Subject: Remote-controlled tilting X-ray tables for our hospitals

We buy imaging equipment for the region's public hospitals by open tender, and want a design ready for the next round: 150 tables a year. It is a remote-controlled tilting table for radiography and fluoroscopy, with the tube above the patient and the detector below. The operator works from a desk in the next room.

Patients weigh up to 150 kg. Many come by wheelchair, so the lying surface must go down to 550 mm or lower, and up to at least 1,000 mm for staff. The table tilts to upright both ways, from its lowest position within a minute. We need to image 1,450 mm of the patient without moving them, angle the beam 35° either way along the table, and shift the patient 100 mm sideways either way. Our protocols use 1,100 and 1,500 mm from focal spot to detector. The front edge may sink 5 mm under the patient. A compressor presses the abdomen with at most 80 N, and staff must be able to lift it off by hand without power.

If the power or any one brake fails, neither patient nor tube may fall. IEC 60601-1 and 60601-1-3 apply.

Parked, it fits 2.6 m by 2.9 m of floor, slack cables included, and weighs under 1,300 kg. Floors take M16 anchors. Supply is 3 × 400 V, 4 kW. You fit our stock tube (port with four M6 on a 92 mm circle) and detector (460 × 460 × 16 mm, image 430 mm square). The tube's 75 kV cables run unbroken from a floor duct.

Expect 25 examinations a day for twelve years, spilt contrast medium and daily disinfectant. Bids are scored on spares over those twelve years, and on price: aim for €70,000 without tube, detector and generator.

---

**1. What the brief asks of the structure**

The patient is 1.5 kN, lying, standing on a footboard or head down against a shoulder rest. About 870 kg of machine moves with the lift. The table hangs forward of its support, so staff can reach the patient from the front. That overhang is the governing load: an estimated 8 kNm at the lift's guides with the patient on. For S235 I take a quarter of its 360 MPa tensile strength, 90 MPa.

**2. Low boarding and upright tilting: lift the tilt axis**

The lying surface is 170 mm below the tilt axis, and the table's far corner swings on a radius of 1,270 mm.
- A fixed axis clear of the floor puts the surface above 1,100 mm. That fails the wheelchair.
- A low axis with the frame shifting lengthwise needs up to 550 mm of shift, and still gives no working height.
- A lift of 660 mm does both. The axis goes from 665 to 1,325 mm and the surface from 495 to 1,155 mm. At the top the tilting table passes 55 mm above the floor.

Two box-tube masts carry size 35 guides. The four blocks stand 170 mm apart in height, so each takes 8 / 0.17 / 2 = 24 kN. A 40 × 10 ball screw lifts (870 + 150) × 9.81 = 10 kN. A 1 kW servo through a 15:1 worm gives 16 kN at 33 mm/s. Without friction the load puts 10,000 × 0.010 / 2π / 15 = 1.1 Nm on the worm, whose own brake holds 4 Nm.

**3. Half a turn of tilt: a toothed sector**

A cylinder would pass a dead centre within 180°. A module 5 sector, 81 teeth of a full circle of 144, does not.
- Needed: the carriage with column and head, 292 kg at 0.6 m, gives 1.7 kNm. The column swung outward adds 150 kg·m × 9.81 × sin 40° = 0.95, and a patient 0.4 m off centre 0.6, so 3.3 kNm at worst.
- Given: 5.1 Nm × 250 × 0.47 × 8 × 0.97 = 4.65 kNm, from a 0.75 kW induction motor and worm gearbox. A plain motor is enough at 4°/s, and serves the price.
- Holding: 3,300 / 8 / 62 = 6.7 Nm on the worm, against a brake of 10 Nm.

A crossed roller bearing of 210 × 380 mm takes the overhang and leaves its bore free for cables. Below it, a welded arm of two plates grips a 300 × 100 mm tube, the cradle, which carries the frame. The plates' centres are 62 mm apart, so an estimated 85 kN passes through the cradle's side walls. With 10 mm walls the mean shear is 85,000 / (2 × 10 × 100) = 43 MPa. It peaks at about 49, against 90 / √3 = 52 in shear: too close on an estimated load, so this joint must be worked out in full before release.

**4. Keeping the beam on the detector**

Detector and column share one carriage with 1,200 mm of travel. The column swings ±40° about an axis in the detector's plane. An axis only 90 mm higher would move the beam's centre by 90 × tan 35° = 63 mm and need a correcting link.

| Axis | Needed | Given |
|---|---|---|
| Carriage, table upright | 292 × 9.81 = 2.9 kN | 3.6 kN |
| Swing, column horizontal | about 150 kg·m × 9.81 = 1.47 kNm | 1.77 kNm |
| Focus distance | (27 + 47) × 9.81 = 0.73 kN | 1.4 kN |
| Tube turn | under 24 × 9.81 × 0.231 = 54 Nm | 67 Nm |

The tube-turn figure hangs everything but the tube at the collimator's middle.

The carriage has a 25 × 5 ball screw. If a belt tore, no brake would hold the 2.9 kN. The screw has a brake at its far end, which holds even if the coupling fails: 2,900 × 0.005 / 2π = 2.3 Nm against 5. The focus screw's holds 0.6 against 1.3, and the swing worm's 1,470 / 12.2 / 70 = 1.7 against 4. Focus and compression slides share a 16 × 5 screw kit, with the same kind of brake, and one slider extrusion, which saves parts and price. With its motor's brake alone, the compression slide could sink onto the patient.

**5. A top that slides without skewing**

The top moves ±110 mm on two rails 2,020 mm apart. One shaft drives a rack at each end. The tilt axis is parallel to this travel, so the slide never carries weight, and 32 Nm / 0.04 m = 800 N only has to beat friction. The panel is carbon skins on foam, for low absorption. Aluminium side rails carry it and take the accessories.

**6. Pressing with 80 N and no more**

A friction clutch carries the folding arm and slips at 39 Nm. At 570 mm that is 68 N, and the arm's weight brings it to 80 N. The same slip lets a hand lift the cone with all brakes shut. The metal arm ends 170 mm short of the beam's axis, and only ABS goes on from there.

**7. Cables that tilt, slide and turn**

- Five looms hang in loops between base and lift. The tube's cables climb behind the pedestal in a hose with a spare loop.
- All but the tilt motor's loom pass the tilt bearing's bore and a lined slot of 130 × 46 mm. An energy chain of 100 mm radius takes the column's cables to the carriage.
- In cradle and column the round ways for the 75 kV cables are 60 mm, so a 38 mm plug passes beside the other 15 mm cable.

**8. Making 150 a year**

- Structure: laser-cut plate and sawn box tube, welded. Most rails sit on flat bars milled after welding, because welding pulls the frame out of true.
- Sectors: quenched and tempered plate, teeth cut true to the milled seat.
- Covers: folded sheet, and vacuum-formed ABS, mostly with 3° draft. Injection tools would not pay back at this volume.
- Constant sections: aluminium and PVC extrusions.
- Bought: guides, screws, bearings, gearmotors, drivers, brakes and actuators. Catalogue types serve the spares score.

**9. Assembly and service**

1. Anchor the welded base with seven M16 anchors, three of them close behind the masts. Fit the rails, then the jack with its screw already pressed in.
2. Lower the lift plate onto the nut; add electrics, tilt drive and pedestal covers.
3. Bolt the welded frame to the tilt bearing; fit its rails and drives.
4. Build the carriage aside with detector, slides and column; set it on.
5. Add compression arm, drive covers, tube arm, tube and collimator.
6. Fit the top, accessories and frame covers; wire and calibrate.

A door in the rear skirt and a hatch in the hood open to fuses, board and drivers. The swing drive's cover comes off in halves with the column in place.

**10. Check against the brief**

- Patient 150 kg: drives suffice; the structure's stresses are still to be checked against 90 MPa; load test to follow.
- Surface height: met, 495 to 1,155 mm. The edge strips stand 46 mm higher.
- Tilt: met, ±90°. From the lowest position 660 / 33 + 90 / 4 = 43 s.
- Standing: with the table upright and the lift at its top, the footboard is 373 mm above the floor, so patients board lying or use a step. Before a patient steps on or off, the controller lowers the lift as far as the floor allows, and raises it again before the column swings or the table tilts.
- Coverage: met, about 1,580 mm at the lying surface. At 1,100 mm the field on the detector is 2 × 1,100 × 47 / 247 = 419 mm, a little short of the detector's 430. If you need the full image there, the collimator must open wider.
- Angled beam: met with the table level, ±40°. With the table upright, a column swung down 35° at 1,500 mm reaches, at the corner of the tube's hood, up to (1,530 + 85) × sin 35° + 256 × cos 35° = 1,136 mm below the carriage's middle. Past 1,325 − 1,136 = 189 mm of the carriage's 600 it could reach the floor, so the controller refuses it. Whether that will do is yours to say, and stays open.
- Sideways shift: met, ±110 mm.
- Focal distances: met, 1,100 to 1,500 mm.
- Sag: to be tested. I estimate 5 mm with the top slid out, so there is no margin, and the cradle or its arm must be made stiffer. The machine's own sag is levelled out at installation.
- Compression: to be tested on the set clutch. At 39 Nm nothing is left for the scatter of its friction, so it must be set lower.
- Brake or power failure: met for lift, tilt, carriage, swing, focus and compression slide, which have two brakes each. Not met yet for tube turn and fold, which have one. The head could then turn about its own axis, but not fall, and the compression arm could sink onto the patient. Both need a second brake: actuators that take one must be found, and room for them under the covers, at a cost in mass and price. Gears remain single load paths, so those of lift, tilt and swing must be proved with the safety factor that IEC 60601-1 sets for wearing parts without a backup, and may have to grow.
- IEC 60601-1: to be tested. IEC 60601-1-3 filtration: 0.7 + 2 + 0.4 = 3.1 mm aluminium against 2.5; to be measured, as is leakage radiation.
- Floor space: met, about 2.36 × 2.58 m parked.
- Mass: estimated at 1,100 to 1,170 kg; to be weighed.
- Supply: the six mains drives add up to 3.75 kW and the 24 V supply to 0.48, which is 4.23 in all. The controller holds back any drive that would take the running sum past 3.2 kW, which leaves 0.8 for losses.
- Interfaces for tube, detector, cables and anchors: met, with four M6 on 92 mm, a tray for 460 × 460 × 16 mm, unbroken cables and 18 mm holes for M16. The anchors' pull is still to be worked out.
- Twelve years' duty: not met yet, and to be tested. The 75 kV cables roll at about three diameters in the tube arm's drum, and the hanging looms can lean on their neighbours. Moving cables need well over three, so the drum must grow to the bend their maker allows. The life of guides, screws and gears has yet to be calculated.
- Spilt contrast medium: to be tested. Planks roof the carriage's rails and screw, and a sill roofs the front of the frame.
- Disinfectant on ABS: to be tested.
- Spares: to be agreed with suppliers.
- Price: not costed. Formed covers, the shared slide kit and the plain tilt motor serve it.

Two risks remain open. The table's ends have no contact strips above that 55 mm floor gap. Both need safety edges that stop tilt and lift, with more give than the stopping distance, still to be measured. The model below lacks the second brakes of tube turn and fold, the larger drum, the stiffer cradle or arm, the clutch's lower setting and the safety edges at the table's ends, and must not be released before all of them and the proofs of the gears and of the cradle's joint are in. The room's height is not given: with lift, focus and carriage at their ends, the tilting head reaches about 1,325 + √(724² + 1,443²) = 2,939 mm, and higher with the column swung or the tube turned. At installation each room is measured, and the controller set to keep the head below its ceiling; a low room loses some travel.

design.py (build123d, millimetres) builds the pieces and their assembly, and ends with product, the parts list, where each made piece names the folder of its shop programs. Its other words: bodies: what moves as one, the first standing still; joins: how the copies of a body hold; joints: a tree, each at 0 in the pose drawn; couples: gears, screws, belts and cables; followers: pushed along until they touch; cables: drawn only; order: each copy with the way it comes from, and how far; show: about six seconds of the product at work; stands: false if it is held, hung or bolted down; mounted: what a wall, door or bench holds; carries: the load of its use; yearly: how many are made in a year; spec: the ratings, loads, sizes and flows of such a product; drives: what moves each axis; tools: tool points with their payload. Part 1 of 7:

FILE: design.py
"""Remote-controlled tilting X-ray table: lift, tilt, imaging carriage, sliding top, swinging and telescoping column.

X runs toward the feet, Y toward the pedestal. Upright plates are sketched as seen from the front, from their link's axis.
"""
import functools
import math
from collections import namedtuple

from build123d import *

# The generator, the remote desk and the image computer stand apart, and are left out. Their cables end at the junction box, but for the tube's three, which run on unbroken through a floor duct.

# ---- Axes
PIVOT_Z = 800  # tilt axis
TOP_Z = 630  # the patient lies here
SWING_Z = 540  # column axis, in the detector's plane
FOCUS_Z = 1990  # the tube's axis
SPOT_Z = -30  # the focal spot, from that axis
LIFT_RANGE = (-135, 525)  # at the top, the tilting table passes 55 above the floor
TILT_RANGE = (-90, 90)
CARRIAGE_TRAVEL = 600
TOP_TRAVEL = 110
SWING_RANGE = (-40, 40)
FOCUS_RANGE = (-320, 80)  # 1100 to 1500 from focal spot to detector
TURN_RANGE = (-90, 90)
PRESS_TRAVEL = 500
FOLD_RANGE = (0, 90)
FOLD_HEIGHTS = (110, 130)  # with its slide between these, the compression arm swings out over the ledge and under the collimator at any focus distance
BLADE_OPEN, BLADE_TRAVEL = 25, 45

# ---- Standard sizes
CLEAR = {3: 3.4, 4: 4.5, 5: 5.5, 6: 6.6, 8: 9, 10: 11, 12: 13.5}  # ISO 273, medium
PITCH = {3: 0.5, 4: 0.7, 5: 0.8, 6: 1, 8: 1.25, 10: 1.5, 12: 1.75}
CAP_HEAD = {3: (5.5, 3, 2.5), 4: (7, 4, 3), 5: (8.5, 5, 4), 6: (10, 6, 5), 8: (13, 8, 6), 10: (16, 10, 8), 12: (18, 12, 10)}  # ISO 4762: across, high, key
BUTTON_HEAD = {3: (5.7, 1.65, 2), 4: (7.6, 2.2, 2.5), 5: (9.5, 2.75, 3), 6: (10.5, 3.3, 4), 8: (14, 4.4, 5)}  # ISO 7380
WASHER = {4: (4.3, 9, 0.8), 5: (5.3, 10, 1), 6: (6.4, 12, 1.6)}  # ISO 7089: bore, across, thick
POST_FLATS = {3: 5.5, 4: 7, 6: 10, 8: 13}  # hexagon standoffs
BACKLASH = 0.05  # of the module, off each gear's teeth
SHELL, DRAFT = 3, 3  # wall and draft of the formed covers
SEAM, GLUE_LINE = 0.4, 0.1  # their rims are trimmed this short of what they meet
THICK_TOP = 0.08  # the top of a shallow cover thins less than its walls
SKIN = 1.2  # sheet of the folded covers
SHEET_SCREW_HOLE, SHEET_SCREW_PILOT = 3.9, 2.6
# Guides and slewing bearings sit on bare seats that are milled and drilled after welding
BED_STOCK, BED_T = 12, 8  # the flat bar under a rail, as welded on and as milled
SKIM, SKIM_CORNER = 1, 11  # a seat in a plate
RING_SEAT, RING_SPIGOT, PILOT_PLAY = 3, 8, 0.06  # recess for an outer ring, spigot in an inner ring, and their play across
BORING_STOCK = 4

Rail = namedtuple("Rail", "wide high waist screw hole head sink top gap block_wide block_long steel_long along across deep")
RAIL_35 = Rail(34, 29, 25, 8, 9, 14, 12, 55, 7.5, 70, 138, 106, 72, 50, 12)
RAIL_25 = Rail(23, 22, 16.6, 6, 7, 11, 9, 40, 5.5, 48, 84, 58, 35, 35, 8)
RAIL_9 = Rail(9, 6.5, 7.4, 3, 3.5, 6, 3.5, 10, 2, 20, 29, 19, 10, 15, 4)
Stopper = namedtuple("Stopper", "size wide high pad long pitch")  # a steel block with a urethane pad, at the end of a rail
STOPPERS = {RAIL_35: Stopper(35, 64, 22, 4, 24, 28), RAIL_25: Stopper(25, 44, 19, 4, 20, 18)}
SENSOR_D, SENSOR_LONG = 18, 55  # inductive switch M18 x 1
FLAG_D, FLAG_LONG = 12, 16  # the screw whose head an end switch sees
DOG_SECTION, DOG_HOLES, DOG_SINK = (60, 40), ((-15, 0), (15, 0)), (20, 13)  # the block on a sector that meets its two stoppers
OVERRUN = 2.5  # degrees past the range to those stoppers; the end switch opens after 1
LIFT_OVERRUN, LIFT_TRIP = 15, 7  # mm past the range to the stoppers, and to where the end switch opens
CARRIAGE_OVERRUN, CARRIAGE_TRIP = 20, 10
SENSOR_SEES = 11  # a switch opens when the middle of its flag is this far off
Clamp = namedtuple("Clamp", "long high pitch cables")  # cables: the place and diameter of each

BallScrew = namedtuple("BallScrew", "d lead journal journal_long end end_long tip tip_long nut nut_long flange flange_t flats circle screw")
SCREW_40 = BallScrew(40, 10, 30, 72, 25, 20, 30, 42, 63, 93, 93, 14, 70, 78, 8)
SCREW_25 = BallScrew(25, 5, 17, 48, 15, 22, 15, 20, 40, 50, 62, 10, 48, 51, 6)
SCREW_16 = BallScrew(16, 5, 12, 36, 10, 15, 10, 20, 28, 50, 48, 10, 40, 38, 5)
Servo = namedtuple("Servo", "frame flange circle screw spigot shaft shaft_long")
SERVO_80 = Servo(80, 10, 90, 6, 70, 19, 35)
SERVO_60 = Servo(60, 8, 70, 5, 50, 14, 30)
LONG_1000_W, LONG_400_W, LONG_200_W = 190, 140, 110
# A motor bracket with the fixed bearing, its coupling and the floating end support, as sold for each ball screw
Kit = namedtuple("Kit", "screw servo high long wall slab bearing foot_x foot_z pins coupling end_wide end_x end_ear brake")
KIT_25 = Kit(SCREW_25, SERVO_80, 50, 125, 14, 14, 32, 30, (-48, -96), (-72,), 40, 80, 30, 34, 84)
KIT_16 = Kit(SCREW_16, SERVO_60, 32, 90, 10, 10, 24, 22, (-35, -70), (), 30, 52, 19, 24, 54)
SCREW_BRAKE_LONG, BRAKE_FLAT, KIT_PIN = 22, 1, 8
Slewing = namedtuple("Slewing", "bore outer wide track roller count inner_circle outer_circle screw head sink start")
TILT_RING = Slewing(210, 380, 40, 297, 16, 16, 240, 350, 12, 20, 13, 11.25)
SWING_RING = Slewing(115, 240, 28, 178, 11, 12, 139, 217, 8, 14, 8.4, 0)
Gearbox = namedtuple("Gearbox", "wide below above thick spigot holes screw shaft seat key worm brake")  # worm: beside the output; brake: across, on the worm's free end
TILT_BOX = Gearbox(170, 95, 170, 165, 100, 62, 12, 50, 40, (12, 3), 75, 90)
SWING_BOX = Gearbox(100, 52, 85, 110, 60, 37, 8, 28, 25, (8, 3), 50, 78)
WORM_BRAKE_LONG, JACK_BRAKE_D = 45, 78


def grid(us, vs):
    return [(u, v) for u in us for v in vs]


def both(size, centre=0):
    return (centre - size, centre + size)


def row(count, pitch, centre=0):
    return [centre + (k - (count - 1) / 2) * pitch for k in range(count)]


def polar(radius, angle):
    return (radius * math.cos(math.radians(angle)), radius * math.sin(math.radians(angle)))


def ring(circle, count, start=0):
    return [polar(circle / 2, start + 360 * k / count) for k in range(count)]


def around(centres, pattern):
    return [(u + du, v + dv) for u, v in centres for du, dv in pattern]


# ---- Base and lift
BASE_T, BASE_HALF, BASE_Y, BASE_NOTCH = 25, 550, (650, 1620), (340, 1085)
ANCHORS, ANCHOR_HOLE = [*grid(both(515), (720, 1570)), *grid(both(290), (1445,)), (0, 1540)], 18  # for M16 floor anchors; three stand close behind the masts, where the overhang lifts the plate
MAST_X, MAST_Y, MAST_SECTION, MAST_TOP = 165, 1307, (120, 100, 8, 12), 1085
LIFT_SEAT_Y = MAST_Y - BED_T
MAST_CAP_T, HEAD_PLATE_T, HEAD_PLATE_HALF = 10, 12, 168  # the hood's arch stays 4 above their screws with the lift on its lower stoppers
MAST_CAP_HOLES = grid((-38, -16), both(25))  # toward the screw
LIFT_BLOCK_Z = (-520, -350)
LIFT_BLOCKS = grid(both(MAST_X), LIFT_BLOCK_Z)
LIFT_RAIL_ENDS = [PIVOT_Z + z + end + past for z, end, past in zip(LIFT_BLOCK_Z, LIFT_RANGE, both(RAIL_35.block_long // 2 + LIFT_OVERRUN))]
LIFT_RAIL_Z, LIFT_RAIL_LONG = sum(LIFT_RAIL_ENDS) / 2, LIFT_RAIL_ENDS[1] - LIFT_RAIL_ENDS[0]
LIFT_RAIL_HOLES = row(13, 80)
LIFT_FLAG, MAST_WAY, MAST_WAY_Z = (MAST_Y + 30, 420), 24, 200
LIFT_SENSOR_Z = [LIFT_FLAG[1] + end + past for end, past in zip(LIFT_RANGE, both(LIFT_TRIP + SENSOR_SEES))]
MAST_CLAMP, MAST_CLAMP_AT = Clamp(16, 26, 40, {-6: 10, 7: 4}), (-20, 450)  # holds the lift's motor cable and brake lead away from the service door
JACK_Y, JACK_SIZE, JACK_SPAN, JACK_WORM = 1386, (160, 120), (-74, 104), 63
JACK_HOLES = grid(both(66), (-60, 24))
LIFT_SCREW_Z, LIFT_KEY = 165, (8, 3)
LIFT_SCREW_LONG = MAST_TOP + MAST_CAP_T - LIFT_SCREW_Z - 5
LIFT_PLATE_Y, LIFT_PLATE_T = LIFT_SEAT_Y - RAIL_35.top + SKIM, 20
LIFT_FACE_Y = LIFT_PLATE_Y - LIFT_PLATE_T
LIFT_PLATE_FOOT = LIFT_BLOCK_Z[0] - 60
LIFT_SEATS = [(both(38, x), (LIFT_PLATE_FOOT - 15, LIFT_BLOCK_Z[1] + 65)) for x in both(MAST_X)]
RIB_X, RIB_T, RIB_DEEP, RIB_TAIL = 58, 15, 165, 60  # the tail runs on past the lower blocks, and sinks in front of the jack
STIFFENER_SIZE = (300, 45, 25)  # across the lift plate's face at each pair of blocks, behind the sector
SHELF_V, SHELF_T, SHELF_DEEP = -430, 25, 188
JUNCTION_AT, JUNCTION_SIZE = (-270, 1565), (360, 80, 110)
JUNCTION_HOLES = grid(both(JUNCTION_SIZE[0] / 2 + 10), (0,))
JUNCTION_SOCKETS = {"mains": 40, "remote desk": 28, "generator control": 24, "image data": 24, "exposure chamber": 20}
MAINS_WAY, MAINS_WAY_X, SIGNAL_WAY, SIGNAL_WAY_X, SKIRT_WAY_Z = 16, -410, 24, -320, 52

# ---- Pedestal covers
HOOD_HALF, HOOD_Y, HOOD_Z = 475, (1116, 1500), (215, 1082)  # lowered, its edge stays 55 above the base, clear of toes
HOOD_PEAK, HOOD_SHOULDER, HOOD_CAP_Z = 1290, 1112, 1070
HOOD_VENTS, HOOD_VENT = row(4, 52, 965), (290, 16)
HOOD_LAP_Y, HOOD_LAP_Z = HOOD_Y[0] + 17, (260, 560, 860)
MESH_SIZE = (310, 190, 0.8)
STRAP_X, STRAP_Z, STRAP_SECTION, STRAP_HOLE_Z = 250, 1097, (36, 10), 1052
# The tube's cables come up from a floor duct into a hose that lies behind the pedestal in a spare loop. A clamp holds it on the base, and a fitting on the hood's strap
HOSE_AT, HOSE_D, HOSE_WAY = (STRAP_X, 965), 64, 82
HOSE_FITTING, HOSE_THREAD, HOSE_NUT, HOSE_GRIP = (78, 55), (63, 18), (75, 8), 40
HOSE_PLATE_T, HOSE_PLATE_HOLES = 8, grid((0,), both(18, STRAP_HOLE_Z))
BASE_CLAMP, BASE_CLAMP_AT = Clamp(40, 84, 82, {0: HOSE_D}), (125, 1568)
DUCT_AT, DUCT_WAY, DUCT_GRIP = (215, BASE_CLAMP_AT[1]), 70, 0.4
SKIRT_HALF, SKIRT_DEEP, SKIRT_TOP = 468, 184, 760
SKIRT_FEET = row(3, 380)
SKIRT_LAP, SKIRT_LAP_Z = 24, (120, 690)  # screwed together here, its halves stand square as one tube
SERVICE_X, SERVICE_HALF, SERVICE_Z, DOOR_LAP = -334, 94, (100, 690), 16  # the opening to breaker, fuses, board and drivers
DOOR_HOLES = grid(both(SERVICE_HALF + DOOR_LAP / 2, SERVICE_X), row(3, 280, sum(SERVICE_Z) / 2))
HATCH_HALF, HATCH_TOP, HATCH_LAP = SERVICE_HALF + DOOR_LAP + 3, SKIRT_TOP + 80 - LIFT_RANGE[0], 18  # the door passes it at every height of the lift, and its earth stud stays above the skirt
HATCH_HOLES = grid(both(HATCH_HALF + HATCH_LAP / 2, SERVICE_X), row(3, 340, (HOOD_Z[0] + HATCH_TOP) / 2))
COVER_EARTH_AT = {"Front skirt": (-400, 110), "Rear skirt": (-190, 110), "Hood front": (-330, 1040), "Hood back": (-300, 1030), "Service door": (-400, 190), "Hood hatch": (-400, 955)}
SHUTTER_Y, SHUTTER_SIZE, SHUTTER_SLOT = 1135, (450, 430, 2), (22, 355)  # closes the skirt's notch when the hood is up
SHUTTER_PINS, SHUTTER_PIN_LONG = grid(both(175), (295,)), 95
SHUTTER_SPARE = LIFT_OVERRUN + 10  # its tracks are open at the top, so it is still free when the lift meets its stoppers
PEDESTAL_Y = sum(HOOD_Y) / 2

# ---- Electrics
PANEL_Y, PANEL_X, PANEL_Z, PANEL_T = 1312, (-458, -MAST_X - MAST_SECTION[0] / 2), (60, 900), 4
PANEL_FIXINGS = grid((1360,), (110, 480, 850))
INVERTER, BIG_DRIVER, DRIVER, SUPPLY = (70, 140, 125), (52, 150, 125), (40, 150, 115), (56, 125, 115)
BREAKER, CONTACTOR, FILTER, TERMINALS = (54, 85, 70), (45, 80, 85), (50, 120, 60), (180, 60, 45)
INVERTER_AT, BIG_DRIVER_AT = [(-412, 795)], grid((-342, -280), (795,))
DRIVER_AT, SUPPLY_AT = grid((-430, -384, -338), (600,)), [(-280, 600)]
BREAKER_AT, CONTACTOR_AT, FILTER_AT, TERMINALS_AT = [(-420, 275)], [(-350, 275)], [(-285, 275)], [(-355, 130)]
DEVICE_TAB = 8
RAIL_WAYS = {"front skirt earth": -68, "plate earth": -61, "lift earth": -54, "door earth": -47, "mains": -22, "driver fuse": 2, "supply fuse": 12,
             "24 V": 26, "brake fuse": 36, "carriage fuses": 48, "rear skirt earth": 66}  # along the terminal rail
LINK_TERMINALS = (60, 30, 30)  # one on the frame, one in the collimator
FRAME_TERMINALS_AT, HEAD_TERMINALS_AT = (847, 450), (0, 115)
# On the carriage, each loom ends in a screened box of its own, with a socket for each cable; they are listed from below
PLUG_BOX, PLUG_BOX_Z, PLUG_BOX_HOLES = (36, 230, 30), 815, ((-13, 108), (13, -108))
PLUG_SOCKET, PLUG_PITCH, PLUG_GLAND = (20, 6), 30, (28, 20)
PLUG_BOXES = {-28: ("detector", "swing switch", "exposure chamber", "collimator", "tube turn", "safety edge", "fold"),
              12: ("compression motor", "focus motor", "column earth", "focus screw brake", "swing worm brake", "swing motor", "upright earth")}
LIFT_EARTH_AT, FRAME_EARTH_AT, CARRIAGE_EARTH_AT, COLUMN_EARTH_AT = (-195, -110), (940, 430), (12, 990), (45, 780)
HOOD_EARTH_AT, TOP_EARTH_AT = (-195, 110), (940, 362)
LOOM_CLAMP = Clamp(16, 26, 104, {-34: 20, -12: 18, 8: 16, 24: 10, 38: 12})  # column signals, column motors, frame, carriage motor, tilt motor
CLAMP_AT, PANEL_CLAMP_AT = (-195, 3), (-385, 698)  # at the two ends of the lift's hanging loops
LOOP_X, LOOP_Y, LOOP_Z = -235, 1260, 420  # where the loops rise from their half circles, one behind the other
LOOP_SPREAD, LOOP_R = 20, 100  # their falling legs swing out this far, and they bend into the lift's clamp on this radius
TUBE_CLAMP, TUBE_CLAMP_AT = LOOM_CLAMP._replace(cables={-26: 15, -8: 15, 7: 8, 38: 12}), (195, 3)  # on the lift plate: 75 kV twice, anode stator, tilt motor
BOARD_AT, BOARD_SIZE, BOARD_POST = (-355, 430), (160, 100, 1.6), 10
BOARD_HOLES, BOARD_HOLE = grid(row(3, 75), both(45)), 3.2
BOARD_PLUGS = {"Carriage switches": (-62, 44), "Tilt switches": (-46, 44), "Lift switches": (-30, 44), "Stop button": (13, 44), "Field lamp": (29, 44), "24 V in": (57.5, 41),
               "Collimator panel": (-73, 16), "Top motor": (73, 0), "Keypad": (-73, -30), "Top encoder": (73, -28),
               "Drivers": (-58, -42), "Actuators": (-14, -44), "Cross blades": (19, -44), "Long blades": (47, -44),
               "Swing switch": (-14, 44), "Remote desk": (-73, -12), "Generator": (-33, -44)}

# ---- Tilt drive
TILT_MODULE, TILT_TEETH, PINION_TEETH = 5, 144, 18
TILT_SECTOR, TILT_SECTOR_T, TILT_SPACER_T = (-126.25, 76.25), 35, 13
TILT_MESH = -30
TILT_PINION_AT = polar(TILT_MODULE * (TILT_TEETH + PINION_TEETH) / 2, TILT_MESH)
TILT_PINION = dict(module=TILT_MODULE, teeth=PINION_TEETH, wide=41, hub=70, hub_long=27, bore_d=TILT_BOX.seat, key=TILT_BOX.key, screws=(-14,), screw=8, root=0.8)
TILT_RING_Y = LIFT_FACE_Y + RING_SEAT
TILT_SECTOR_Y = TILT_RING_Y - TILT_RING.wide - TILT_SPACER_T
TILT_MIDDLE, TILT_FLAG_R, TILT_FLAG_LEAD = sum(TILT_SECTOR) / 2, 215, 22
TILT_FLAGS = [polar(TILT_FLAG_R, angle) for angle in both(TILT_FLAG_LEAD, TILT_MIDDLE)]
TILT_SENSORS = [polar(TILT_FLAG_R, angle) for angle in both(TILT_FLAG_LEAD + TILT_RANGE[1] + 4, TILT_MIDDLE)]  # each sees its flag from 3 degrees off
TILT_DOG, TILT_DOG_HIGH = Rot(0, 0, TILT_MIDDLE) * Pos(225, 0), 45
HUB_D, HUB_CUP, HUB_BORE, HUB_FLOOR, HUB_PILOT = 290, 264, 190, 20, 206
HUB_Y = (1027, TILT_SECTOR_Y - TILT_SECTOR_T)
HUB_CAP_HOLES = ring(277, 3, 90)
HUB_BOLTS = ring(TILT_RING.inner_circle, TILT_RING.count)
SECTOR_BOLTS = HUB_BOLTS[::TILT_RING.count // 2]  # these two hold the sector before the frame is there, and their heads clock the hub
SECTOR_TOOLING = ring(264, 4, TILT_RING.start)  # these holes hold the sector while its seat is milled
HUB_WAY, LINER_T = (130, 46), 2.2  # a lined slot in hub and cradle, in which the seven cables lie side by side
HUB_LANES = {"signal": -50, "motor": -29, "frame": -10, "carriage": 5, "tube": (49, 31, 17)}
JACK_BEARING, SHAFT_BEARING = (SCREW_40.tip, 96, 8, 20), (16, 64, 6, 20)  # bore, pitch, screw, height
ARM_Y, ARM_T, ARM_BAND_T = (1035, 1105), 8, 3
ARM_CROWN, ARM_KNEE, ARM_FOOT = 190, (320, -240), (200, -537)
CABLE_WAY, PLUG_WAY = 50, 60  # the wider one passes a 75 kV plug of 38 beside the other plug's cable of 15
HAND_HOLE, HAND_HOLE_V, HAND_LID = (150, 80), -345, (190, 110, 2)  # in the arm's front, to lead the cables down into the cradle
HAND_LID_HOLES = grid(both(85), both(40, HAND_HOLE_V))

# ---- Frame
BEAM_Y, BEAM_TOP, BEAM_SECTION = 530, 503, (160, 120, 6, 12)
BEAM_FRONT, BEAM_BOTTOM = BEAM_Y - BEAM_SECTION[0] / 2, BEAM_TOP - BEAM_SECTION[1]
CRADLE_SECTION = (300, 100, 10, 15)  # hot-finished; its side walls pass the whole overhang to the arm's two plates
CRADLE_Z = BEAM_BOTTOM - CRADLE_SECTION[1] / 2
CRADLE_WAYS = (665, 1070)
CRADLE_DRAINS = grid(both(110), (BEAM_Y, CRADLE_WAYS[1]))  # they hold the tube on the mill, and let the wash out before coating
BEAM_GUSSET_X, BEAM_GUSSET_LONG, BEAM_GUSSET_T, BEAM_GUSSET_NOSE = 120, 80, 8, 5  # the carriage passes them with room for a finger
CROSS_X, CROSS_Y, CROSS_TOP, CROSS_SECTION, CROSS_MITRE = 1010, (-339, 625), 532, (80, 160, 6, 10), 30
CROSS_Z = CROSS_TOP - CROSS_SECTION[1] / 2
CARRIAGE_SEAT_Z, TOP_SEAT_Z = BEAM_TOP + BED_T, CROSS_TOP + BED_T
FRAME_IN, FRAME_OUT = both(CROSS_SECTION[0] / 2, CROSS_X)
FRONT_BEAM_Y, FRONT_BEAM_Z, FRONT_BEAM_SECTION = -310, 487, (40, 80, 5, 10)
FRONT_BEAM_BOTTOM = FRONT_BEAM_Z - FRONT_BEAM_SECTION[1] / 2
CARRIAGE_RAIL_Y, CARRIAGE_BLOCK_X = both(50, BEAM_Y), 180
CARRIAGE_RAIL_LONG = 2 * (CARRIAGE_TRAVEL + CARRIAGE_OVERRUN + CARRIAGE_BLOCK_X) + RAIL_25.block_long
CARRIAGE_RAIL_HOLES = row(14, 120)
CARRIAGE_SCREW_X, CARRIAGE_SCREW_Z, CARRIAGE_SCREW_LONG, CARRIAGE_NUT_X = -590, 450, 1360, 62
CARRIAGE_SCREW_Y = BEAM_FRONT - BED_T - KIT_25.high  # both of its bearings stand on beds that are milled true to the rails
DECK_Z, DECK_T = CARRIAGE_SEAT_Z + RAIL_25.top - SKIM, 15
DECK_HALF, DECK_SIDE, DECK_WAIST = 270, 258, 242
CARRIAGE_SENSORS = grid(both(CARRIAGE_TRAVEL + CARRIAGE_TRIP + DECK_WAIST), (BEAM_Y,))  # they see the carriage plate's edge
CHAIN_END = Clamp(30, 40, 96, {-35: 15, -18: 15, -4: 8, 11: 18, 32: 20})  # 75 kV twice, anode stator, column motors, column signals
CHAIN_X, CHAIN_Y, CHAIN_R = (-250, -180), 688, 100  # its ends on the frame and on the carriage
CHAIN_STRAIGHT = CARRIAGE_TRAVEL + CHAIN_X[1] - CHAIN_X[0] + 70  # both runs together, with 70 to spare at the end of the stroke
CHAIN_TRAY_X, CHAIN_TRAY_T, CHAIN_TRAY_HOLES = (-930, -225), 2, grid(row(3, 300, -577), (420,))
# Two planks roof the carriage's screw and rails and the cross shaft. The top passes 4 above them, and they bear on two skids of the carriage plate that runs under them
PLANK_HALF, PLANK_SECTION, PLANK_PORTS, PLANK_MIDDLE = CARRIAGE_TRAVEL + CARRIAGE_OVERRUN + DECK_WAIST + 6, (168, 18, 2), both(60), 435
PLANK_Y = row(2, PLANK_SECTION[0], PLANK_MIDDLE)
SKID_SIZE, SKID_HOLES, SKID_SINK, SKID_PLAY = (330, 20, 8), grid(row(3, 140), (0,)), (10, 4.5), 0.3
PLANK_Z = DECK_Z + DECK_T + SKID_SIZE[2] + SKID_PLAY + PLANK_SECTION[1] / 2
PLANK_HOLES = around(grid(PLANK_Y, (PLANK_Z,)), grid(PLANK_PORTS, (0,)))
PLANK_BRACKET_T, PLANK_BRACKET_HOLES = 4, grid(both(PLANK_HALF + 28), both(40, BEAM_Y))
TOP_BLOCK_Y = 200
TOP_RAIL_LONG = 2 * (TOP_TRAVEL + TOP_BLOCK_Y) + RAIL_25.block_long
TOP_RAIL_HOLES = row(6, 120)
SHAFT_Y, SHAFT_Z, SHAFT_D = 320, 512, 16
TOP_MODULE, TOP_TEETH = 2, 40
TOP_PINION = dict(module=TOP_MODULE, teeth=TOP_TEETH, wide=20, hub=36, hub_long=40, bore_d=SHAFT_D, key=None, pins=(-10, -30))
TOP_PINION_X, SHAFT_X, PIN_D = 882, (-FRAME_IN + 4, 862), 5
TOP_GUARD_HOLES, TOP_GUARD_FOOT, GUARD_WALL = grid((64,), (-8, -34)), 5, 2.5
TOP_BOX_T, TOP_BOX_HOLES = 62, grid(both(30), (-42, -64))
RACK_SIZE, RACK_GAPS, RACK_HOLES = (20, 30, 270), 41, (-105, -30, 105)
PAN_T, PAN_HALF = 1.5, 966
PAN_FRONT_HOLES, PAN_REAR_HOLES = row(4, 560), (-900, -230, 230, 900)

# ---- Frame covers
FASCIA_T, FASCIA_Y, FASCIA_KNEE, FASCIA_TOP = 2.5, -422, 492, (-392, 552)
FASCIA_SEAMS = (-FRAME_OUT, -208, 417, 879, FRAME_OUT)
FASCIA_HOLES = ((-900, -270), (-150, 360), (470, 830), (902, 948))
FASCIA_LIP, CORNER_TOP = 16, 577
FASCIA_RIB_X, FASCIA_RIB_T, FASCIA_RIB_WAY = (-940, -600, -250, -170, 100, 380, 455, 810, 940), 4, (-362, 485)  # they carry a patient who sits on the fascia
# A sill roofs the frame from the fascia's lip to under the top, and shuts fingers and spills out of the carriage's path
SILL_HALF, SILL_T, SILL_GAP, SILL_Y = FRAME_IN - 2, 2.5, 4, (-386, -297, -277, -226)  # its front edge, the foot and head of its step, its back edge
SILL_POSTS = grid(row(9, 235), (FRONT_BEAM_Y,))
KEYPAD_X, KEYPAD_SIZE = 12, (400, 52, 2)
DISPLAY_AT, DISPLAY_SIZE = (-62, 11), (170, 17, 1.5)
KEYS = [(x, y) for x, y in grid(row(12, 31), both(DISPLAY_AT[1])) if y < 0 or abs(x - DISPLAY_AT[0]) > DISPLAY_SIZE[0] / 2]
STOP_AT = (305, 469)
END_COVER_DEEP = 43
END_COVER_OUTLINE = [(-426, 600, 20), (-426, 432, 45), (-340, 384, 60), (648, 384, 25), (648, 545, 25), (330, 600, 200)]
END_COVER_HOLES = [(-308, 462), (575, 462)]

# ---- Table top
TOP_X, TOP_HALF, SIDE_RAIL, SIDE_RAIL_TOP = (-1245, 1037), 375, (50, 55), 650
PANEL_THICK, PANEL_GROOVE, PANEL_PLAY = 15, 12, 1
SADDLE_Z, SADDLE_T = TOP_SEAT_Z + RAIL_25.top, 15
SIDE_RAIL_Y = TOP_HALF - SIDE_RAIL[0]
SIDE_RAIL_FIXINGS, SIDE_RAIL_SCREW_Y, SIDE_RAIL_PORT = (988, 1020), 28, (8, 12)
TOP_END_T, TOP_END_SIZE = 8, (736, 48)  # the accessories' shoes slide off past it
STRIP_X, STRIP_HIGH, STRIP_HOLES = (-720, 710), 26, row(4, 440, -5)
STRIP_CLAMP_X = (-505, 20)
SHOE_T, SHOE_HOLE_Y, SHOE_SCREW_Z = 14, -24, -20
SHOE_TOP, SHOE_Y = SIDE_RAIL_TOP + SHOE_T, TOP_HALF + SHOE_HOLE_Y
SHOULDER_X, SHOULDER_SHOE, SHOULDER_KNOBS, SHOULDER_FIXINGS, SHOULDER_T = -1005, 240, both(70), both(45), 12
PAD_AT, PAD_HIGH, PAD_GRIP, POST_D, POST_HIGH = grid((-900,), both(125)), 115, 0.8, 30, 108
INDEX_X, INDEX_HOLE = row(8, 40, SHOULDER_X + SHOULDER_KNOBS[1] + 20), (8.5, 8)  # one knob of each shoulder shoe goes into these
FOOT_X, FOOT_SHOE, FOOT_FIXINGS = 992, 90, both(10)
FOOT_INDEX_X = [FOOT_X - 40 * k for k in range(6)]  # the stud of each foot shoe's knob goes to the floor of one of these
LOCK_KNOB, LOCK_STUD = (32, 18), 25  # it turns 19 above the saddle at every hole, wherever the top is slid
FOOT_ANGLE, FOOT_PLATE_X, FOOT_PLATE_T = (70, 70, 12), 962, 10
FOOT_ANGLE_HALF, FOOT_ANGLE_MITRE = SHOE_Y + 14, 15
FOOT_OUTLINE, FOOT_Z = [(378, 620, 20), (352, 750, 150), (226, 965, 35)], (668, 688)  # half of it; where the plate and the cover start
FOOT_PLATE_HOLES, FOOT_KNOB_Z, FOOT_COVER_DEEP = grid(row(5, 150), (702,)), 882, 43

# ---- Imaging carriage
CARRIAGE_NUT_BLOCK = (80, 60)  # a shim between it and its seat is peeled until the nut runs true on the screw
CARRIAGE_NUT_SEAT = (CARRIAGE_NUT_X + CARRIAGE_NUT_BLOCK[0] / 2, CARRIAGE_SCREW_Y)
DECK_SEATS = [*[(both(55, x), both(85, BEAM_Y)) for x in both(CARRIAGE_BLOCK_X + 20)], [both(size / 2 + 6, at) for size, at in zip(CARRIAGE_NUT_BLOCK, CARRIAGE_NUT_SEAT)]]
UPRIGHT_Y, UPRIGHT_T, UPRIGHT_HALF, UPRIGHT_STEP = 753, 15, 314, 1018
UPRIGHT_BACK = UPRIGHT_Y + UPRIGHT_T
GUSSET_X, GUSSET_T, FOOT_COVER_HOLE_Z = 212, 10, (835, 1150)
FOOT_COVER_HALF, FOOT_COVER_Y, FOOT_COVER_Z = 262, 610, (568, 1242)
FOOT_COVER_SLOPE, FOOT_COVER_CROWN, FOOT_COVER_EDGE = 19, 2400, 22
LEDGE_Y, LEDGE_HALF, LEDGE_Z, LEDGE_DRAFT = 527, 222, (597, 800), 10  # 39 from the edge strip and 28 from the shoes with the top slid back
ACCESS_D = 44  # in the ledge's far side, for the fold hinge's screws
PLINTH_TOP, PLINTH_OUT = 678, (6, 4)  # a step round the cover's foot: at its sides, and in front
LEDGE_BEAD_Z, LEDGE_BEAD = 668, (380, 12, 3)  # it carries the step's line across the ledge: long, radius, high
GREASE_D, GREASE_AT = 12, (80, 1088)  # a small white cap; the compression slide is greased through its hole
DETECTOR_SIZE, DETECTOR_HOLES = (460, 460, 16), grid(both(200), both(200))
TRAY_T, TRAY_DEEP, TRAY_HALF = 2, 26, 238
TRAY_HOLES, GRID_HOLES = grid(both(DECK_SIDE - 8), row(3, 170)), grid(both(215), both(252))
CHAMBER_T, GRID_T, GRID_FRAME_T, GRID_SIZE = 9, 4, 2, (480, 528)
NUT_SHIM_HOLES = grid(both(20), both(20))
NUT_BLOCK_HOLES = around([(CARRIAGE_NUT_BLOCK[0] / 2, 0)], NUT_SHIM_HOLES)

# ---- Swing drive
SWING_MODULE, SWING_TEETH, SWING_SECTOR_T, SWING_SPACER_T = 3, 220, 20, 3
SWING_STEP = 360 / SWING_TEETH
SWING_MESH, SWING_SECTOR = 69 * SWING_STEP, (40.5 * SWING_STEP, 97.5 * SWING_STEP)
SWING_PINION_AT = polar(SWING_MODULE * (SWING_TEETH + PINION_TEETH) / 2, SWING_MESH)
SWING_PINION = dict(module=SWING_MODULE, teeth=PINION_TEETH, wide=23, hub=44, hub_long=22, bore_d=SWING_BOX.seat, key=SWING_BOX.key, screws=(-11,), screw=6, root=0.8)
SWING_DOG, SWING_DOG_HIGH = Rot(0, 0, 105) * Pos(165, 0), 24
SWING_FLAG_R = 230
SWING_SENSOR, SWING_FLAGS = polar(SWING_FLAG_R, SWING_MESH), [polar(SWING_FLAG_R, angle) for angle in both(SWING_RANGE[1] + 3.7, SWING_MESH)]
SWING_RING_Y, SWING_PILOT = UPRIGHT_BACK - RING_SEAT, 110
SWING_SECTOR_Y = SWING_RING_Y + SWING_RING.wide + SWING_SPACER_T
FLANGE_Y, FLANGE_D, FLANGE_T, FLANGE_HOLES = SWING_SECTOR_Y + SWING_SECTOR_T, 244, 12, grid(both(102), row(4, 24))
# A cover in two halves shuts in sector, pinion, switch and stoppers. Only the round flange comes through it, with a gap that takes no finger
SWING_COVER_OUTLINE = [(140, -134, 40), (UPRIGHT_HALF, 80, 40), (UPRIGHT_HALF, 190, 60), (190, 384, 120), (-126, 468, 400), (-346, 248, 80), (-346, -134, 20)]
SWING_COVER_POST, SWING_COVER_GAP = 55, 2.5
SWING_COVER_DEEP = SWING_COVER_POST + SHELL
SWING_COVER_HOLES = [(-160, -110), (175, -30), *[polar(355, angle) for angle in (45, 76, 98, 139)]]

# ---- Column
COLUMN_Y, COLUMN_Z, COLUMN_SECTION = 917, (445, 1930), (160, 80, 6, 12)
COLUMN_MIDDLE, FOCUS_SEAT_Y = COLUMN_Y + COLUMN_SECTION[1] / 2, COLUMN_Y - BED_T
CHEEK_T = 8
SLIDE_RAIL_X, SLIDE_SCREW_LONG = 54, 580  # the two slides that share a kit
SLIDER_SECTION, SLIDER_CHANNEL = (164, 35), (56, 22)
SLIDER_Y, SLIDER_Z = FOCUS_SEAT_Y - RAIL_25.top, (1470, 2050)
SLIDER_BLOCK_Z, SLIDER_NUT_Z = (1520, 1780), 1542
FOCUS_RAIL_Z, FOCUS_RAIL_LONG, FOCUS_RAIL_HOLES, FOCUS_SCREW_Z = 1530, 744, row(6, 120), 1120
SLIDER_COVER_Y, SLIDER_COVER_Z, SLIDER_COVER_HOLES = 806, (1305, 1936), grid((852,), (1620, 1880))
COLUMN_CAP_Z, COLUMN_CAP_HOLES = (1700, 1948), grid((COLUMN_MIDDLE,), (1740, 1870))
COLUMN_HOSE_Z, COLUMN_HOSE_D = 1655, 46
HEAD_HOSE_AT = (-10, 1790)  # the head's hose leaves the column's back in a loop that pays out as the tube rises
BRAKE_WAY, BRAKE_WAY_Z = 9, 1770  # for the lead of the focus screw's brake
HOSE_CLAMP, HOSE_CLAMP_AT, HOSE_CLAMP_TURN = Clamp(30, 64, 66, {0: COLUMN_HOSE_D}), (-36, 790), 150
NUT_BLOCK_LONG, NUT_BLOCK_SCREWS = 40, grid(both(20), (30,))

# ---- Compression unit
PRESS_X, PRESS_Z, HINGE_Y, HINGE_Z = 124, 690, 570, 665
PRESS_SEAT_Y = UPRIGHT_Y + SKIM
PRESS_RAIL_LONG, PRESS_RAIL_HOLES, PRESS_SCREW_Z = PRESS_TRAVEL + RAIL_25.block_long, row(5, 120), 640  # the bracket's lower screws pass just above the carriage plate, and the screw's brake stands 2 under the cover's sloping roof
PRESS_NUT_Z, PRESS_SLIDER_LONG = 674, 84
NOSE_T, NOSE_HOLES = 12, grid((692,), both(32, PRESS_Z))
NOSE_X = PRESS_X - SLIDER_SECTION[0] / 2 - NOSE_T
FOLD_D, FOLD_LONG, FOLD_CIRCLE, FOLD_BOSS, FOLD_OUTPUT = 70, 85, 58, 40, grid(both(8), both(11))
FOLD_PINS = grid((0,), both(15))
PRESS_REACH = HINGE_Y  # folded down, the cone stands on the beam
PRESS_BAR, PRESS_BAR_Z = (50, 30), (36, PRESS_REACH - 170)  # the metal ends outside the widest field; only ABS lies in the rays
# A friction clutch carries the arm. It slips at 39 Nm, 80 N at the cone with the arm's weight, so the slide cannot press harder and a hand lifts the cone off with all brakes shut
CLUTCH_D, CLUTCH_NECK, CLUTCH_FLANGE, TONGUE_T = 64, 45, 8, 8
TONGUE_HOLES = grid((0,), (52, 100))
PARK_STOP = (PRESS_BAR[1] / 2 + CAP_HEAD[10][0] / 2, 46)  # folding up against this screw's head sets a slipped clutch right again
FOLD_OUT = NOSE_X + NOSE_T - PRESS_BAR[0] / 2
HOLDER_Z, HOLDER_HALF, HOLDER_R, HOLDER_DEEP = 310, 33, 62, 34
HOLDER_HOLES = grid((0,), (HOLDER_Z + 16, PRESS_BAR_Z[1] - 20))
CONE_RING, CONE_SPIGOT, CONE_D, CONE_LONG, CONE_TAPER = (152, 20), 10, 116, 122, 6
CONE_BORE, CONE_PILOT, CONE_PLAY = 90, 96, 0.2
PRESS_SLOT, PRESS_NOTCH, NOTCH_CORNER = (22, 1216), ((-66, 152), (722, 803)), 11  # the notch stays 25 from each end of the hinge
# The hinge sinks past a soft safety edge on the notch's rim, which stops the slide at 15 N and yields 12 more. Behind the hinge stands a wall that is flush with the cover
SAFETY_EDGE, SAFETY_EDGE_FOOT = (9, 20), 10
POCKET_X, POCKET_T, POCKET_TOP, POCKET_SLOT_Z, POCKET_FOOT, POCKET_PLAY = (-90, 176), 2, 794, 620, 30, 2
POCKET_HOLES = grid((-60, 0, 140), (FOOT_COVER_Y + 18,))

# ---- Tube head
NECK_SECTION, NECK_Y, NECK_FLANGE_T = (140, 100, 4, 12), (352, 822), 12
NECK_FIXINGS = grid(both(54), (-95, 20))
BLEND_WIDE, BLEND_R, BLEND_T, BLEND_TAB = 116, 70, 3, 16  # the cove between the arm's underside and the slider cover
BLEND_HOLES = grid(both(40), (SLIDER_COVER_Y - BLEND_T - BLEND_R - BLEND_TAB / 2,))
TURN_D, TURN_Y, TURN_HOLES, TURN_OUTPUT = 116, (232, 340), grid(both(58), both(36)), ring(70, 6)
DRUM_HIGH, DRUM_Y, DRUM_HOLE_Y = 138, (254, 445), (368, 394)
DRUM_R = DRUM_HIGH - SEAM
YOKE_T, YOKE_HOLES = 12, grid(both(72), both(35))
TUBE_D, TUBE_LONG, PORT_Z, PORT_HOLES = 150, 460, -90, ring(92, 4, 45)
RING_X, RING_T, RING_SCREW_Z = 72, 20, 83
HV_SOCKET_X, HV_SOCKET_D, HV_SOCKET_Y, HV_THREAD, HV_ELBOW = 135, 50, 112, 12, (40, 25)  # the elbow's outlet: aside, and out from the socket
STATOR_SOCKET = (100, 81)
HEAD_HIGH, HEAD_LOW, HEAD_NECK, HEAD_PORT, HEAD_WAY = 173, 93, 120, 112, (56, 72)  # the way: across, and above the axis
EAR_HALF, EAR_Y, EAR_HIGH = 256, (-88, 166), 85
HEAD_VENTS, HEAD_VENT = around(grid(row(3, 36), (0,)), grid(both(5.5), row(4, 11, 30))), 7
EAR_VENTS = grid((100,), row(4, 10, 33))  # in the end of each ear
HEAD_HALF, HEAD_Y, HEAD_EDGE, HEAD_HOLES = 124, (-166, 250), 34, grid(both(RING_X), (110,))
BOX_WAY, BOX_WAY_Z = 14, -140
COLLAR_D, COLLAR_T, BEAM_FILTER_T = 108, 12, 2  # with the tube's own 0.7 and the acrylic's 0.4, the rays pass 3.1 of aluminium; IEC 60601-1-3 asks for 2.5
BOX_HALF, BOX_Y, BOX_TOP, BOX_SEAM, BOX_T = 117, (-150, 162), PORT_Z - BEAM_FILTER_T - COLLAR_T, 40, 4  # the collimator
DECK_POST, BLADE_DECK, BLADE_DECK_T = 80, 222, 3
BOX_BOTTOM = BOX_TOP - 2 * BOX_T - 3 * DECK_POST - 2 * BLADE_DECK_T
BOX_POSTS, BOX_SIDE_HOLE_Y = grid(both(104), both(104)), ((-115, 15), (65, 130))
KNOBS = [*grid(row(3, 65), (-158,)), *grid(both(65), (-216,))]
LAMP_BUTTON = (-65, -276)
FILTER_RAIL_X, FILTER_RAIL, FILTER_GROOVE = 82, (16, 280, 10), (4, 5)  # the grooves, deep and high, take a filter or dose chamber on a plate 155.5 wide
PLUNGER = (4, 9, 2.5, 0.8)  # its ball catches that plate's notch: thread, length, ball, stroke
WINDOW_HOLES = grid(both(FILTER_RAIL_X), both(88))
BLADE_T, BLADE_WIDE, BLADE_RAIL_Y, BLADE_PINION_Y, BLADE_TEETH, BLADE_LIFT = 3, 50, 60, 87, 18, 4
BLADE_RAIL_LONG, BLADE_RAIL_HOLES = 169, row(4, 40)
BLADE_PINION = dict(module=1, teeth=BLADE_TEETH, wide=8, hub=14, hub_long=6, bore_d=4, key=None, screws=(-3,), screw=3)
BLADE_STOPS, LEAF_SIZE = grid(both((BLADE_RAIL_LONG + 6.4) / 2), (BLADE_RAIL_Y - 7.5,)), (BLADE_WIDE, 96, 3)
BEAM_SLOPE, LEAD_CONE, DECK_WINDOW, LEAD_MASK, LINING_T = 0.2, (56, 10), 2 * BLADE_TRAVEL + 4, (196, 3), 1
MIRROR_Z, MIRROR_SIZE, MIRROR_BRACKET_T = -130, (64, 68, 1), 1.5
LAMP_DEEP, LAMP_HIGH = 18, 36
LAMP_HOLES = grid(both(14), (MIRROR_Z - SPOT_Z - LAMP_DEEP / 2,))  # the diode stands as far from the mirror as the focal spot does, and is set in oversize holes


# ---- Places
def front(y, x=0, z=0):
    """A plane at y that faces the front: its x is X and its y is Z."""
    return Location(Plane((x, y, z), x_dir=(1, 0, 0), z_dir=(0, -1, 0)))


def right(x, y=0, z=0):
    """A plane at x that faces the feet: its x is Y and its y is Z."""
    return Location(Plane((x, y, z), x_dir=(0, 1, 0), z_dir=(1, 0, 0)))


def level(z, x=0, y=0):
    return Pos(x, y, z)


SAME, OVER, ABOUT, UPRIGHT, HALF_TURN = Location(), Rot(180, 0, 0), Rot(0, 180, 0), Rot(0, 0, 90), Rot(0, 0, 180)


def on(plane, points, turn=SAME):
    return [plane * Pos(*point) * turn for point in points]


def block_holes(rail, upright=False):
    return grid(both(rail.across / 2), both(rail.along / 2)) if upright else grid(both(rail.along / 2), both(rail.across / 2))


def stopper_holes(rail):
    size = STOPPERS[rail]
    return grid(((size.pad + size.long) / 2,), both(size.pitch / 2))


def stopper_threads(rail, rail_long, upright=False):
    """For both stoppers, from the middle of their rail."""
    holes = [(side * (rail_long / 2 + along), across) for side in (-1, 1) for along, across in stopper_holes(rail)]
    return [hole[::-1] for hole in holes] if upright else holes


def clamp_holes(size):
    return grid((0,), both(size.pitch / 2))


def spots(places, pattern):
    """A pattern of holes as it lies at each of these places in a sketch."""
    return [tuple(place.position)[:2] for each in places for place in on(each, pattern)]


def dog_stops(dog, limits):
    """Where the two stoppers stand that a sector's dog meets."""
    return [Rot(0, 0, side * (limits[1] + OVERRUN)) * dog * Pos(0, side * DOG_SECTION[1] / 2) * Rot(0, 0, side * 90) for side in (-1, 1)]


TILT_STOPS, SWING_STOPS = dog_stops(TILT_DOG, TILT_RANGE), dog_stops(SWING_DOG, SWING_RANGE)


def kit_holes(kit, thread):
    """Across and along the screw, from its shoulder: the feet of the motor bracket, then of the end support."""
    return grid(both(kit.foot_x), kit.foot_z), grid(both(kit.end_x), (thread + kit.screw.tip_long / 2,))


def slide_holes(x, rail_z, rail_long, rail_holes, screw_z):
    """The M6 and the M5 holes in the face that carries an upright slide."""
    rails = grid(both(SLIDE_RAIL_X, x), [rail_z + z for z in rail_holes]) + around([(x + SLIDE_RAIL_X, rail_z)], stopper_threads(RAIL_25, rail_long, True))
    return rails, around([(x, screw_z)], sum(kit_holes(KIT_16, SLIDE_SCREW_LONG), []))

# ---- Modelling aids
def span(x, y, z, mode=Mode.ADD):
    """A box between two values on each axis."""
    with Locations((sum(x) / 2, sum(y) / 2, sum(z) / 2)):
        Box(abs(x[1] - x[0]), abs(y[1] - y[0]), abs(z[1] - z[0]), mode=mode)


def trim_rim(gap):
    span(both(2000), both(2000), (-1, gap), Mode.SUBTRACT)


def rod(d, z0, z1, at=SAME, mode=Mode.ADD):
    """A cylinder on the z axis of a place."""
    with Locations(at * Pos(0, 0, (z0 + z1) / 2)):
        Cylinder(d / 2, abs(z1 - z0), mode=mode)


def bore(plane, points, d, depth):
    """Flat-bottomed holes that go into a face."""
    with Locations(*on(plane * Pos(0, 0, -depth / 2), points)):
        Cylinder(d / 2, depth, mode=Mode.SUBTRACT)


def pierce(points, d):
    """Round holes in a sketch."""
    with Locations(*points):
        Circle(d / 2, mode=Mode.SUBTRACT)


def field(us, vs, radius):
    """A rectangle between two values on each axis."""
    return contour([(us[0], vs[0], radius), (us[1], vs[0], radius), (us[1], vs[1], radius), (us[0], vs[1], radius)])


def skim(seats, z):
    """Mills these seats into the face of a plate that lies at z."""
    with BuildSketch(Plane.XY.offset(z)) as outline:
        for seat in seats:
            add(field(*seat, SKIM_CORNER))
    extrude(outline.sketch, amount=SKIM, both=True, mode=Mode.SUBTRACT)


def contour(corners):
    """A face through corners (x, y), or (x, y, radius) where they are rounded."""
    points = [Vector(*corner[:2]) for corner in corners]
    ends, edges = [], []
    for k, corner in enumerate(corners):
        here = points[k]
        back, ahead = (points[k - 1] - here).normalized(), (points[(k + 1) % len(points)] - here).normalized()
        radius, half = (corner[2] if len(corner) > 2 else 0), math.radians(back.get_angle(ahead)) / 2
        ends.append((here + back * (radius / math.tan(half)), here + ahead * (radius / math.tan(half))))
        if radius:
            edges.append(Edge.make_three_point_arc(ends[-1][0], here + (back + ahead).normalized() * (radius / math.sin(half) - radius), ends[-1][1]))
    edges += [Edge.make_line(a[1], b[0]) for a, b in zip(ends, ends[1:] + ends[:1]) if (a[1] - b[0]).length > 1e-6]
    face = Face(Wire.combine(edges)[0])
    return face if face.normal_at().Z > 0 else -face


def shifted(corners, distance, closed=True):
    """Corners moved to the left of their way by a distance; radii follow."""
    points, moved = [Vector(*corner[:2]) for corner in corners], []
    for k, corner in enumerate(corners):
        before = points[k] - points[k - 1] if closed or k else points[1] - points[0]
        after = points[(k + 1) % len(points)] - points[k] if closed or k < len(points) - 1 else before
        a, b = (Vector(-way.Y, way.X).normalized() for way in (before, after))
        point = points[k] + (a + b) * (distance / (1 + a.dot(b)))
        radius = corner[2] - math.copysign(1, before.cross(after).Z) * distance if len(corner) > 2 and corner[2] else 0
        moved.append((point.X, point.Y, radius))
    return moved


def folded(line, t, radius):
    """The section of a bent sheet that lies to the left of a line; a corner may name its own inner radius."""
    corners = [line[0][:2]]
    for a, b, c in zip(line, line[1:], line[2:]):
        turns_left = (b[0] - a[0]) * (c[1] - b[1]) > (b[1] - a[1]) * (c[0] - b[0])
        corners.append((*b[:2], (b[2] if len(b) > 2 else radius) + t * turns_left))
    corners.append(line[-1][:2])
    return contour(corners + shifted(corners, t, closed=False)[::-1])


def mirrored(half):
    """A whole outline from its right half."""
    return [*half, *((-corner[0], *corner[1:]) for corner in reversed(half) if corner[0])]


def box_tube(section, start, end, plane=Plane.XY):
    wide, high, wall, radius = section
    with BuildPart() as tube:
        with BuildSketch(plane.offset(start)):
            RectangleRounded(wide, high, radius)
            RectangleRounded(wide - 2 * wall, high - 2 * wall, radius - wall, mode=Mode.SUBTRACT)
        extrude(amount=end - start)
    return tube.part


def tub(corners, deep, edge, draft, wall=0, past=0):
    """A formed cover's outside, or with wall the room in it: a drafted outline with a rounded floor, from -past up."""
    slope = math.tan(math.radians(draft))
    with BuildPart() as solid:
        with BuildSketch(Plane.XY.offset(-past)):
            add(contour(shifted(corners, wall * math.hypot(1, slope) - past * slope)))
        extrude(amount=deep - wall + past, taper=draft)
        fillet(solid.edges().group_by(Axis.Z)[-1], edge - wall)
    return solid.part


def involute_teeth(module, teeth, numbers):
    """The edges of these teeth of a 20 degree spur gear, from the middle of one gap to the next. Tooth 0 lies on +x."""
    pitch, step = module * teeth / 2, 360 / teeth
    base, root, tip = pitch * math.cos(math.radians(20)), pitch - 1.25 * module, pitch + module

    def half(radius):
        angle = math.acos(base / radius)
        return math.degrees((math.pi / 2 - BACKLASH) / teeth + math.tan(math.radians(20)) - math.radians(20) - math.tan(angle) + angle)

    heel, edges = max(base, root + 0.4 * module), []
    toe = half(heel) + math.degrees(0.36 * module / root)  # the root fillet runs from toe to heel
    for number in numbers:
        at = lambda radius, angle: polar(radius, number * step + angle)
        edges.append(Edge.make_line(at(tip, -half(tip)), at(tip, half(tip))))
        for side in (-1, 1):
            edges.append(Edge.make_three_point_arc(*(at(r, side * half(r)) for r in (heel, (heel + tip) / 2, tip))))
            ends = at(root, side * toe), at(heel, side * half(heel))
            if heel == base:  # a pinion's fillet runs on up to the base circle
                edges.append(Edge.make_three_point_arc(ends[0], at(root + 0.22 * module, side * (0.3 * toe + 0.7 * half(heel))), ends[1]))
            else:
                edges.append(Edge.make_tangent_arc(ends[0], at(1, side * (toe - 90)), ends[1]))
        edges.append(Edge.make_line(at(root, toe), at(root, step - toe) if number + 1 in numbers or len(numbers) == teeth else at(root, step / 2)))
        if number - 1 not in numbers and len(numbers) < teeth:
            edges.append(Edge.make_line(at(root, -step / 2), at(root, -toe)))
    return edges


def sector_face(module, teeth, angles):
    step, root = 360 / teeth, module * (teeth / 2 - 1.25)
    edges = involute_teeth(module, teeth, range(math.ceil(angles[0] / step), math.ceil(angles[1] / step)))
    face = Face(Wire.combine(edges + [Edge.make_line((0, 0), polar(root, angle)) for angle in angles])[0])
    return face if face.normal_at().Z > 0 else -face


def window(inner, outer, start, end, radius):
    """A lightening hole between two spokes."""
    return contour([(*polar(inner, start), radius), (*polar(outer, start), radius), (*polar(outer, (start + end) / 2), 4 * radius), (*polar(outer, end), radius), (*polar(inner, end), radius)])


def rack_gaps(module, centres):
    """Cuts the gaps of a rack whose pitch line is the sketch's x axis and whose teeth point to +y."""
    half, slope = module * (math.pi / 4 + BACKLASH / 2), math.tan(math.radians(20))
    for x in centres:
        with Locations((x, 0)):
            Polygon(*mirrored([(half - 1.25 * module * slope, -1.25 * module), (half + 1.1 * module * slope, 1.1 * module)]), align=None, mode=Mode.SUBTRACT)


# ---- Bought parts
def key_socket(across, z, depth):
    with BuildSketch(Plane.XY.offset(z)) as socket:
        RegularPolygon(across / 2, 6, major_radius=False)
    extrude(socket.sketch, amount=-depth, mode=Mode.SUBTRACT)


@functools.cache
def cap_screw(d, length):
    across, high, key = CAP_HEAD[d]
    with BuildPart() as screw:
        rod(across, 0, high)
        rod(d, -length, 0)
        key_socket(key, high, high / 2)
    return screw.part


@functools.cache
def button_screw(d, length):
    across, high, key = BUTTON_HEAD[d]
    with BuildPart() as screw:
        with BuildSketch(Plane.XZ):
            add(contour([(0, 0), (across / 2, 0), (across / 2, high * 0.2), (across * 0.38, high * 0.8), (key * 0.65, high), (0, high)]))
        revolve(axis=Axis.Z)
        rod(d, -length, 0)
        key_socket(key, high, high * 0.6)
    return screw.part


@functools.cache
def set_screw(d, length):
    with BuildPart() as screw:
        rod(d, -length, 0)
        key_socket(d / 2, 0, d * 0.4)
    return screw.part


@functools.cache
def tapping_screw(d, length):
    with BuildPart() as screw:
        rod(1.9 * d, 0, 0.82 * d)
        fillet(screw.edges().group_by(Axis.Z)[-1], 0.4 * d)
        rod(d, 0.8 * d - length, 0)
        with Locations((0, 0, 0.4 * d - length)):
            Cone(0.1 * d, d / 2, 0.8 * d)
        for size in ((d, 0.2 * d), (0.2 * d, d)):
            span(both(size[0] / 2), both(size[1] / 2), (0.3 * d, d), Mode.SUBTRACT)
    return screw.part


@functools.cache
def standoff(d, length, stud):
    """Hexagon standoff: a stud below z = 0, a tapped hole at the top."""
    with BuildPart() as post:
        with BuildSketch():
            RegularPolygon(POST_FLATS[d] / 2, 6, major_radius=False)
        extrude(amount=length)
        rod(d, -stud, 0)
        bore(level(length), [(0, 0)], d, min(2.5 * d, length - 2))
    return post.part


def make_panel_nut(d, across, thick):
    with BuildPart() as nut:
        with BuildSketch():
            RegularPolygon(across / 2, 6, major_radius=False)
            pierce([(0, 0)], d)
        extrude(amount=thick)
    return nut.part


def make_knob(d, high, stud, stud_long, lobes=0):
    """A knob on a stud that points to -z."""
    with BuildPart() as knob:
        with BuildSketch(Plane.XY.offset(high * 0.35)):
            Circle(d / 2)
            if lobes:
                pierce(ring(d * 1.2, lobes), d * 0.36)
        extrude(amount=high * 0.65)
        rod(d * 0.55, 0, high * 0.35)
        rod(stud, -stud_long, 0)
    return knob.part


def make_ball_plunger():
    """The ball stands out above z = 0."""
    d, long, ball, stroke = PLUNGER
    with BuildPart() as plunger:
        rod(d, -long, 0)
        with Locations((0, 0, stroke - ball / 2)):
            Sphere(ball / 2)
        key_socket(d / 2, d / 2 - long, d / 2)
    return plunger.part


def make_stopper(rail):
    """The pad's face lies on x = 0."""
    size = STOPPERS[rail]
    with BuildPart() as stopper:
        span((size.pad, size.long), both(size.wide / 2), (0, size.high))
        span((0, size.pad), both(size.wide / 2 - 1), (1, size.high - 1))
        bore(level(size.high), stopper_holes(rail), CLEAR[rail.screw], size.high)
    return stopper.part


@functools.cache
def spring_pin(d, length):
    """ISO 8752, as it sits in its hole, below z = 0."""
    with BuildPart() as pin:
        rod(d, -length, 0)
        chamfer(pin.edges().filter_by(GeomType.CIRCLE), d / 10)
        Hole(d * 0.3)
        span((0, d), both(d / 20), (-length, 0), Mode.SUBTRACT)
    return pin.part


def make_sensor(out):
    """Inductive switch that stands out of its tapped hole toward +z."""
    with BuildPart() as sensor:
        rod(SENSOR_D, out - SENSOR_LONG, out)
        with BuildSketch():
            RegularPolygon(12, 6, major_radius=False)
        extrude(amount=4)
    return sensor.part


def rail_section(rail, play):
    wide, waist, high = rail.wide / 2 + play, rail.waist / 2 + play, rail.high
    return contour(mirrored([(wide, -play), (wide, high * 0.45), (waist, high * 0.58), (waist, high * 0.68), (wide, high * 0.8), (wide, high + play)]))


def make_rail(rail, length, holes):
    with BuildPart() as bar:
        with BuildSketch(Plane.YZ):
            add(rail_section(rail, 0))
        extrude(amount=length / 2, both=True)
        with Locations(*[(x, 0, rail.high) for x in holes]):
            CounterBoreHole(rail.hole / 2, rail.head / 2, rail.sink)
    return bar.part


@functools.cache
def make_block(rail):
    with BuildPart() as block:
        span(both(rail.steel_long / 2), both(rail.block_wide / 2), (rail.gap, rail.top))
        span(both(rail.block_long / 2), both(rail.block_wide * 0.485), (rail.gap, rail.top * 0.95))  # end caps and wipers
        with BuildSketch(Plane.YZ):
            add(rail_section(rail, 0.15))
        extrude(amount=rail.block_long, both=True, mode=Mode.SUBTRACT)
        bore(level(rail.top), block_holes(rail), rail.screw, rail.deep)
    return block.part


@functools.cache
def make_ball_screw(size, thread, key=None, braked=False):
    end = thread + size.tip_long
    with BuildPart() as screw:
        rod(size.d, 0, thread)
        rod(size.journal, -size.journal_long, 0)
        rod(size.end, -size.journal_long - size.end_long, -size.journal_long)
        rod(size.tip, thread, end + braked * (SCREW_BRAKE_LONG - 2))
        ends = screw.edges().filter_by(GeomType.CIRCLE).sort_by(Axis.Z)
        chamfer([ends[0], ends[-1]], 0.5)
        if key:  # DIN 6885
            span((0, size.journal / 2 + key[1]), both(key[0] / 2 - 0.02), (6 - size.journal_long, -10))
        if braked:
            span((size.tip / 2 - BRAKE_FLAT, size.tip), both(size.tip), (end, end + SCREW_BRAKE_LONG), Mode.SUBTRACT)
    return screw.part


def nut_holes(size):
    return ring(size.circle, 4, 45)
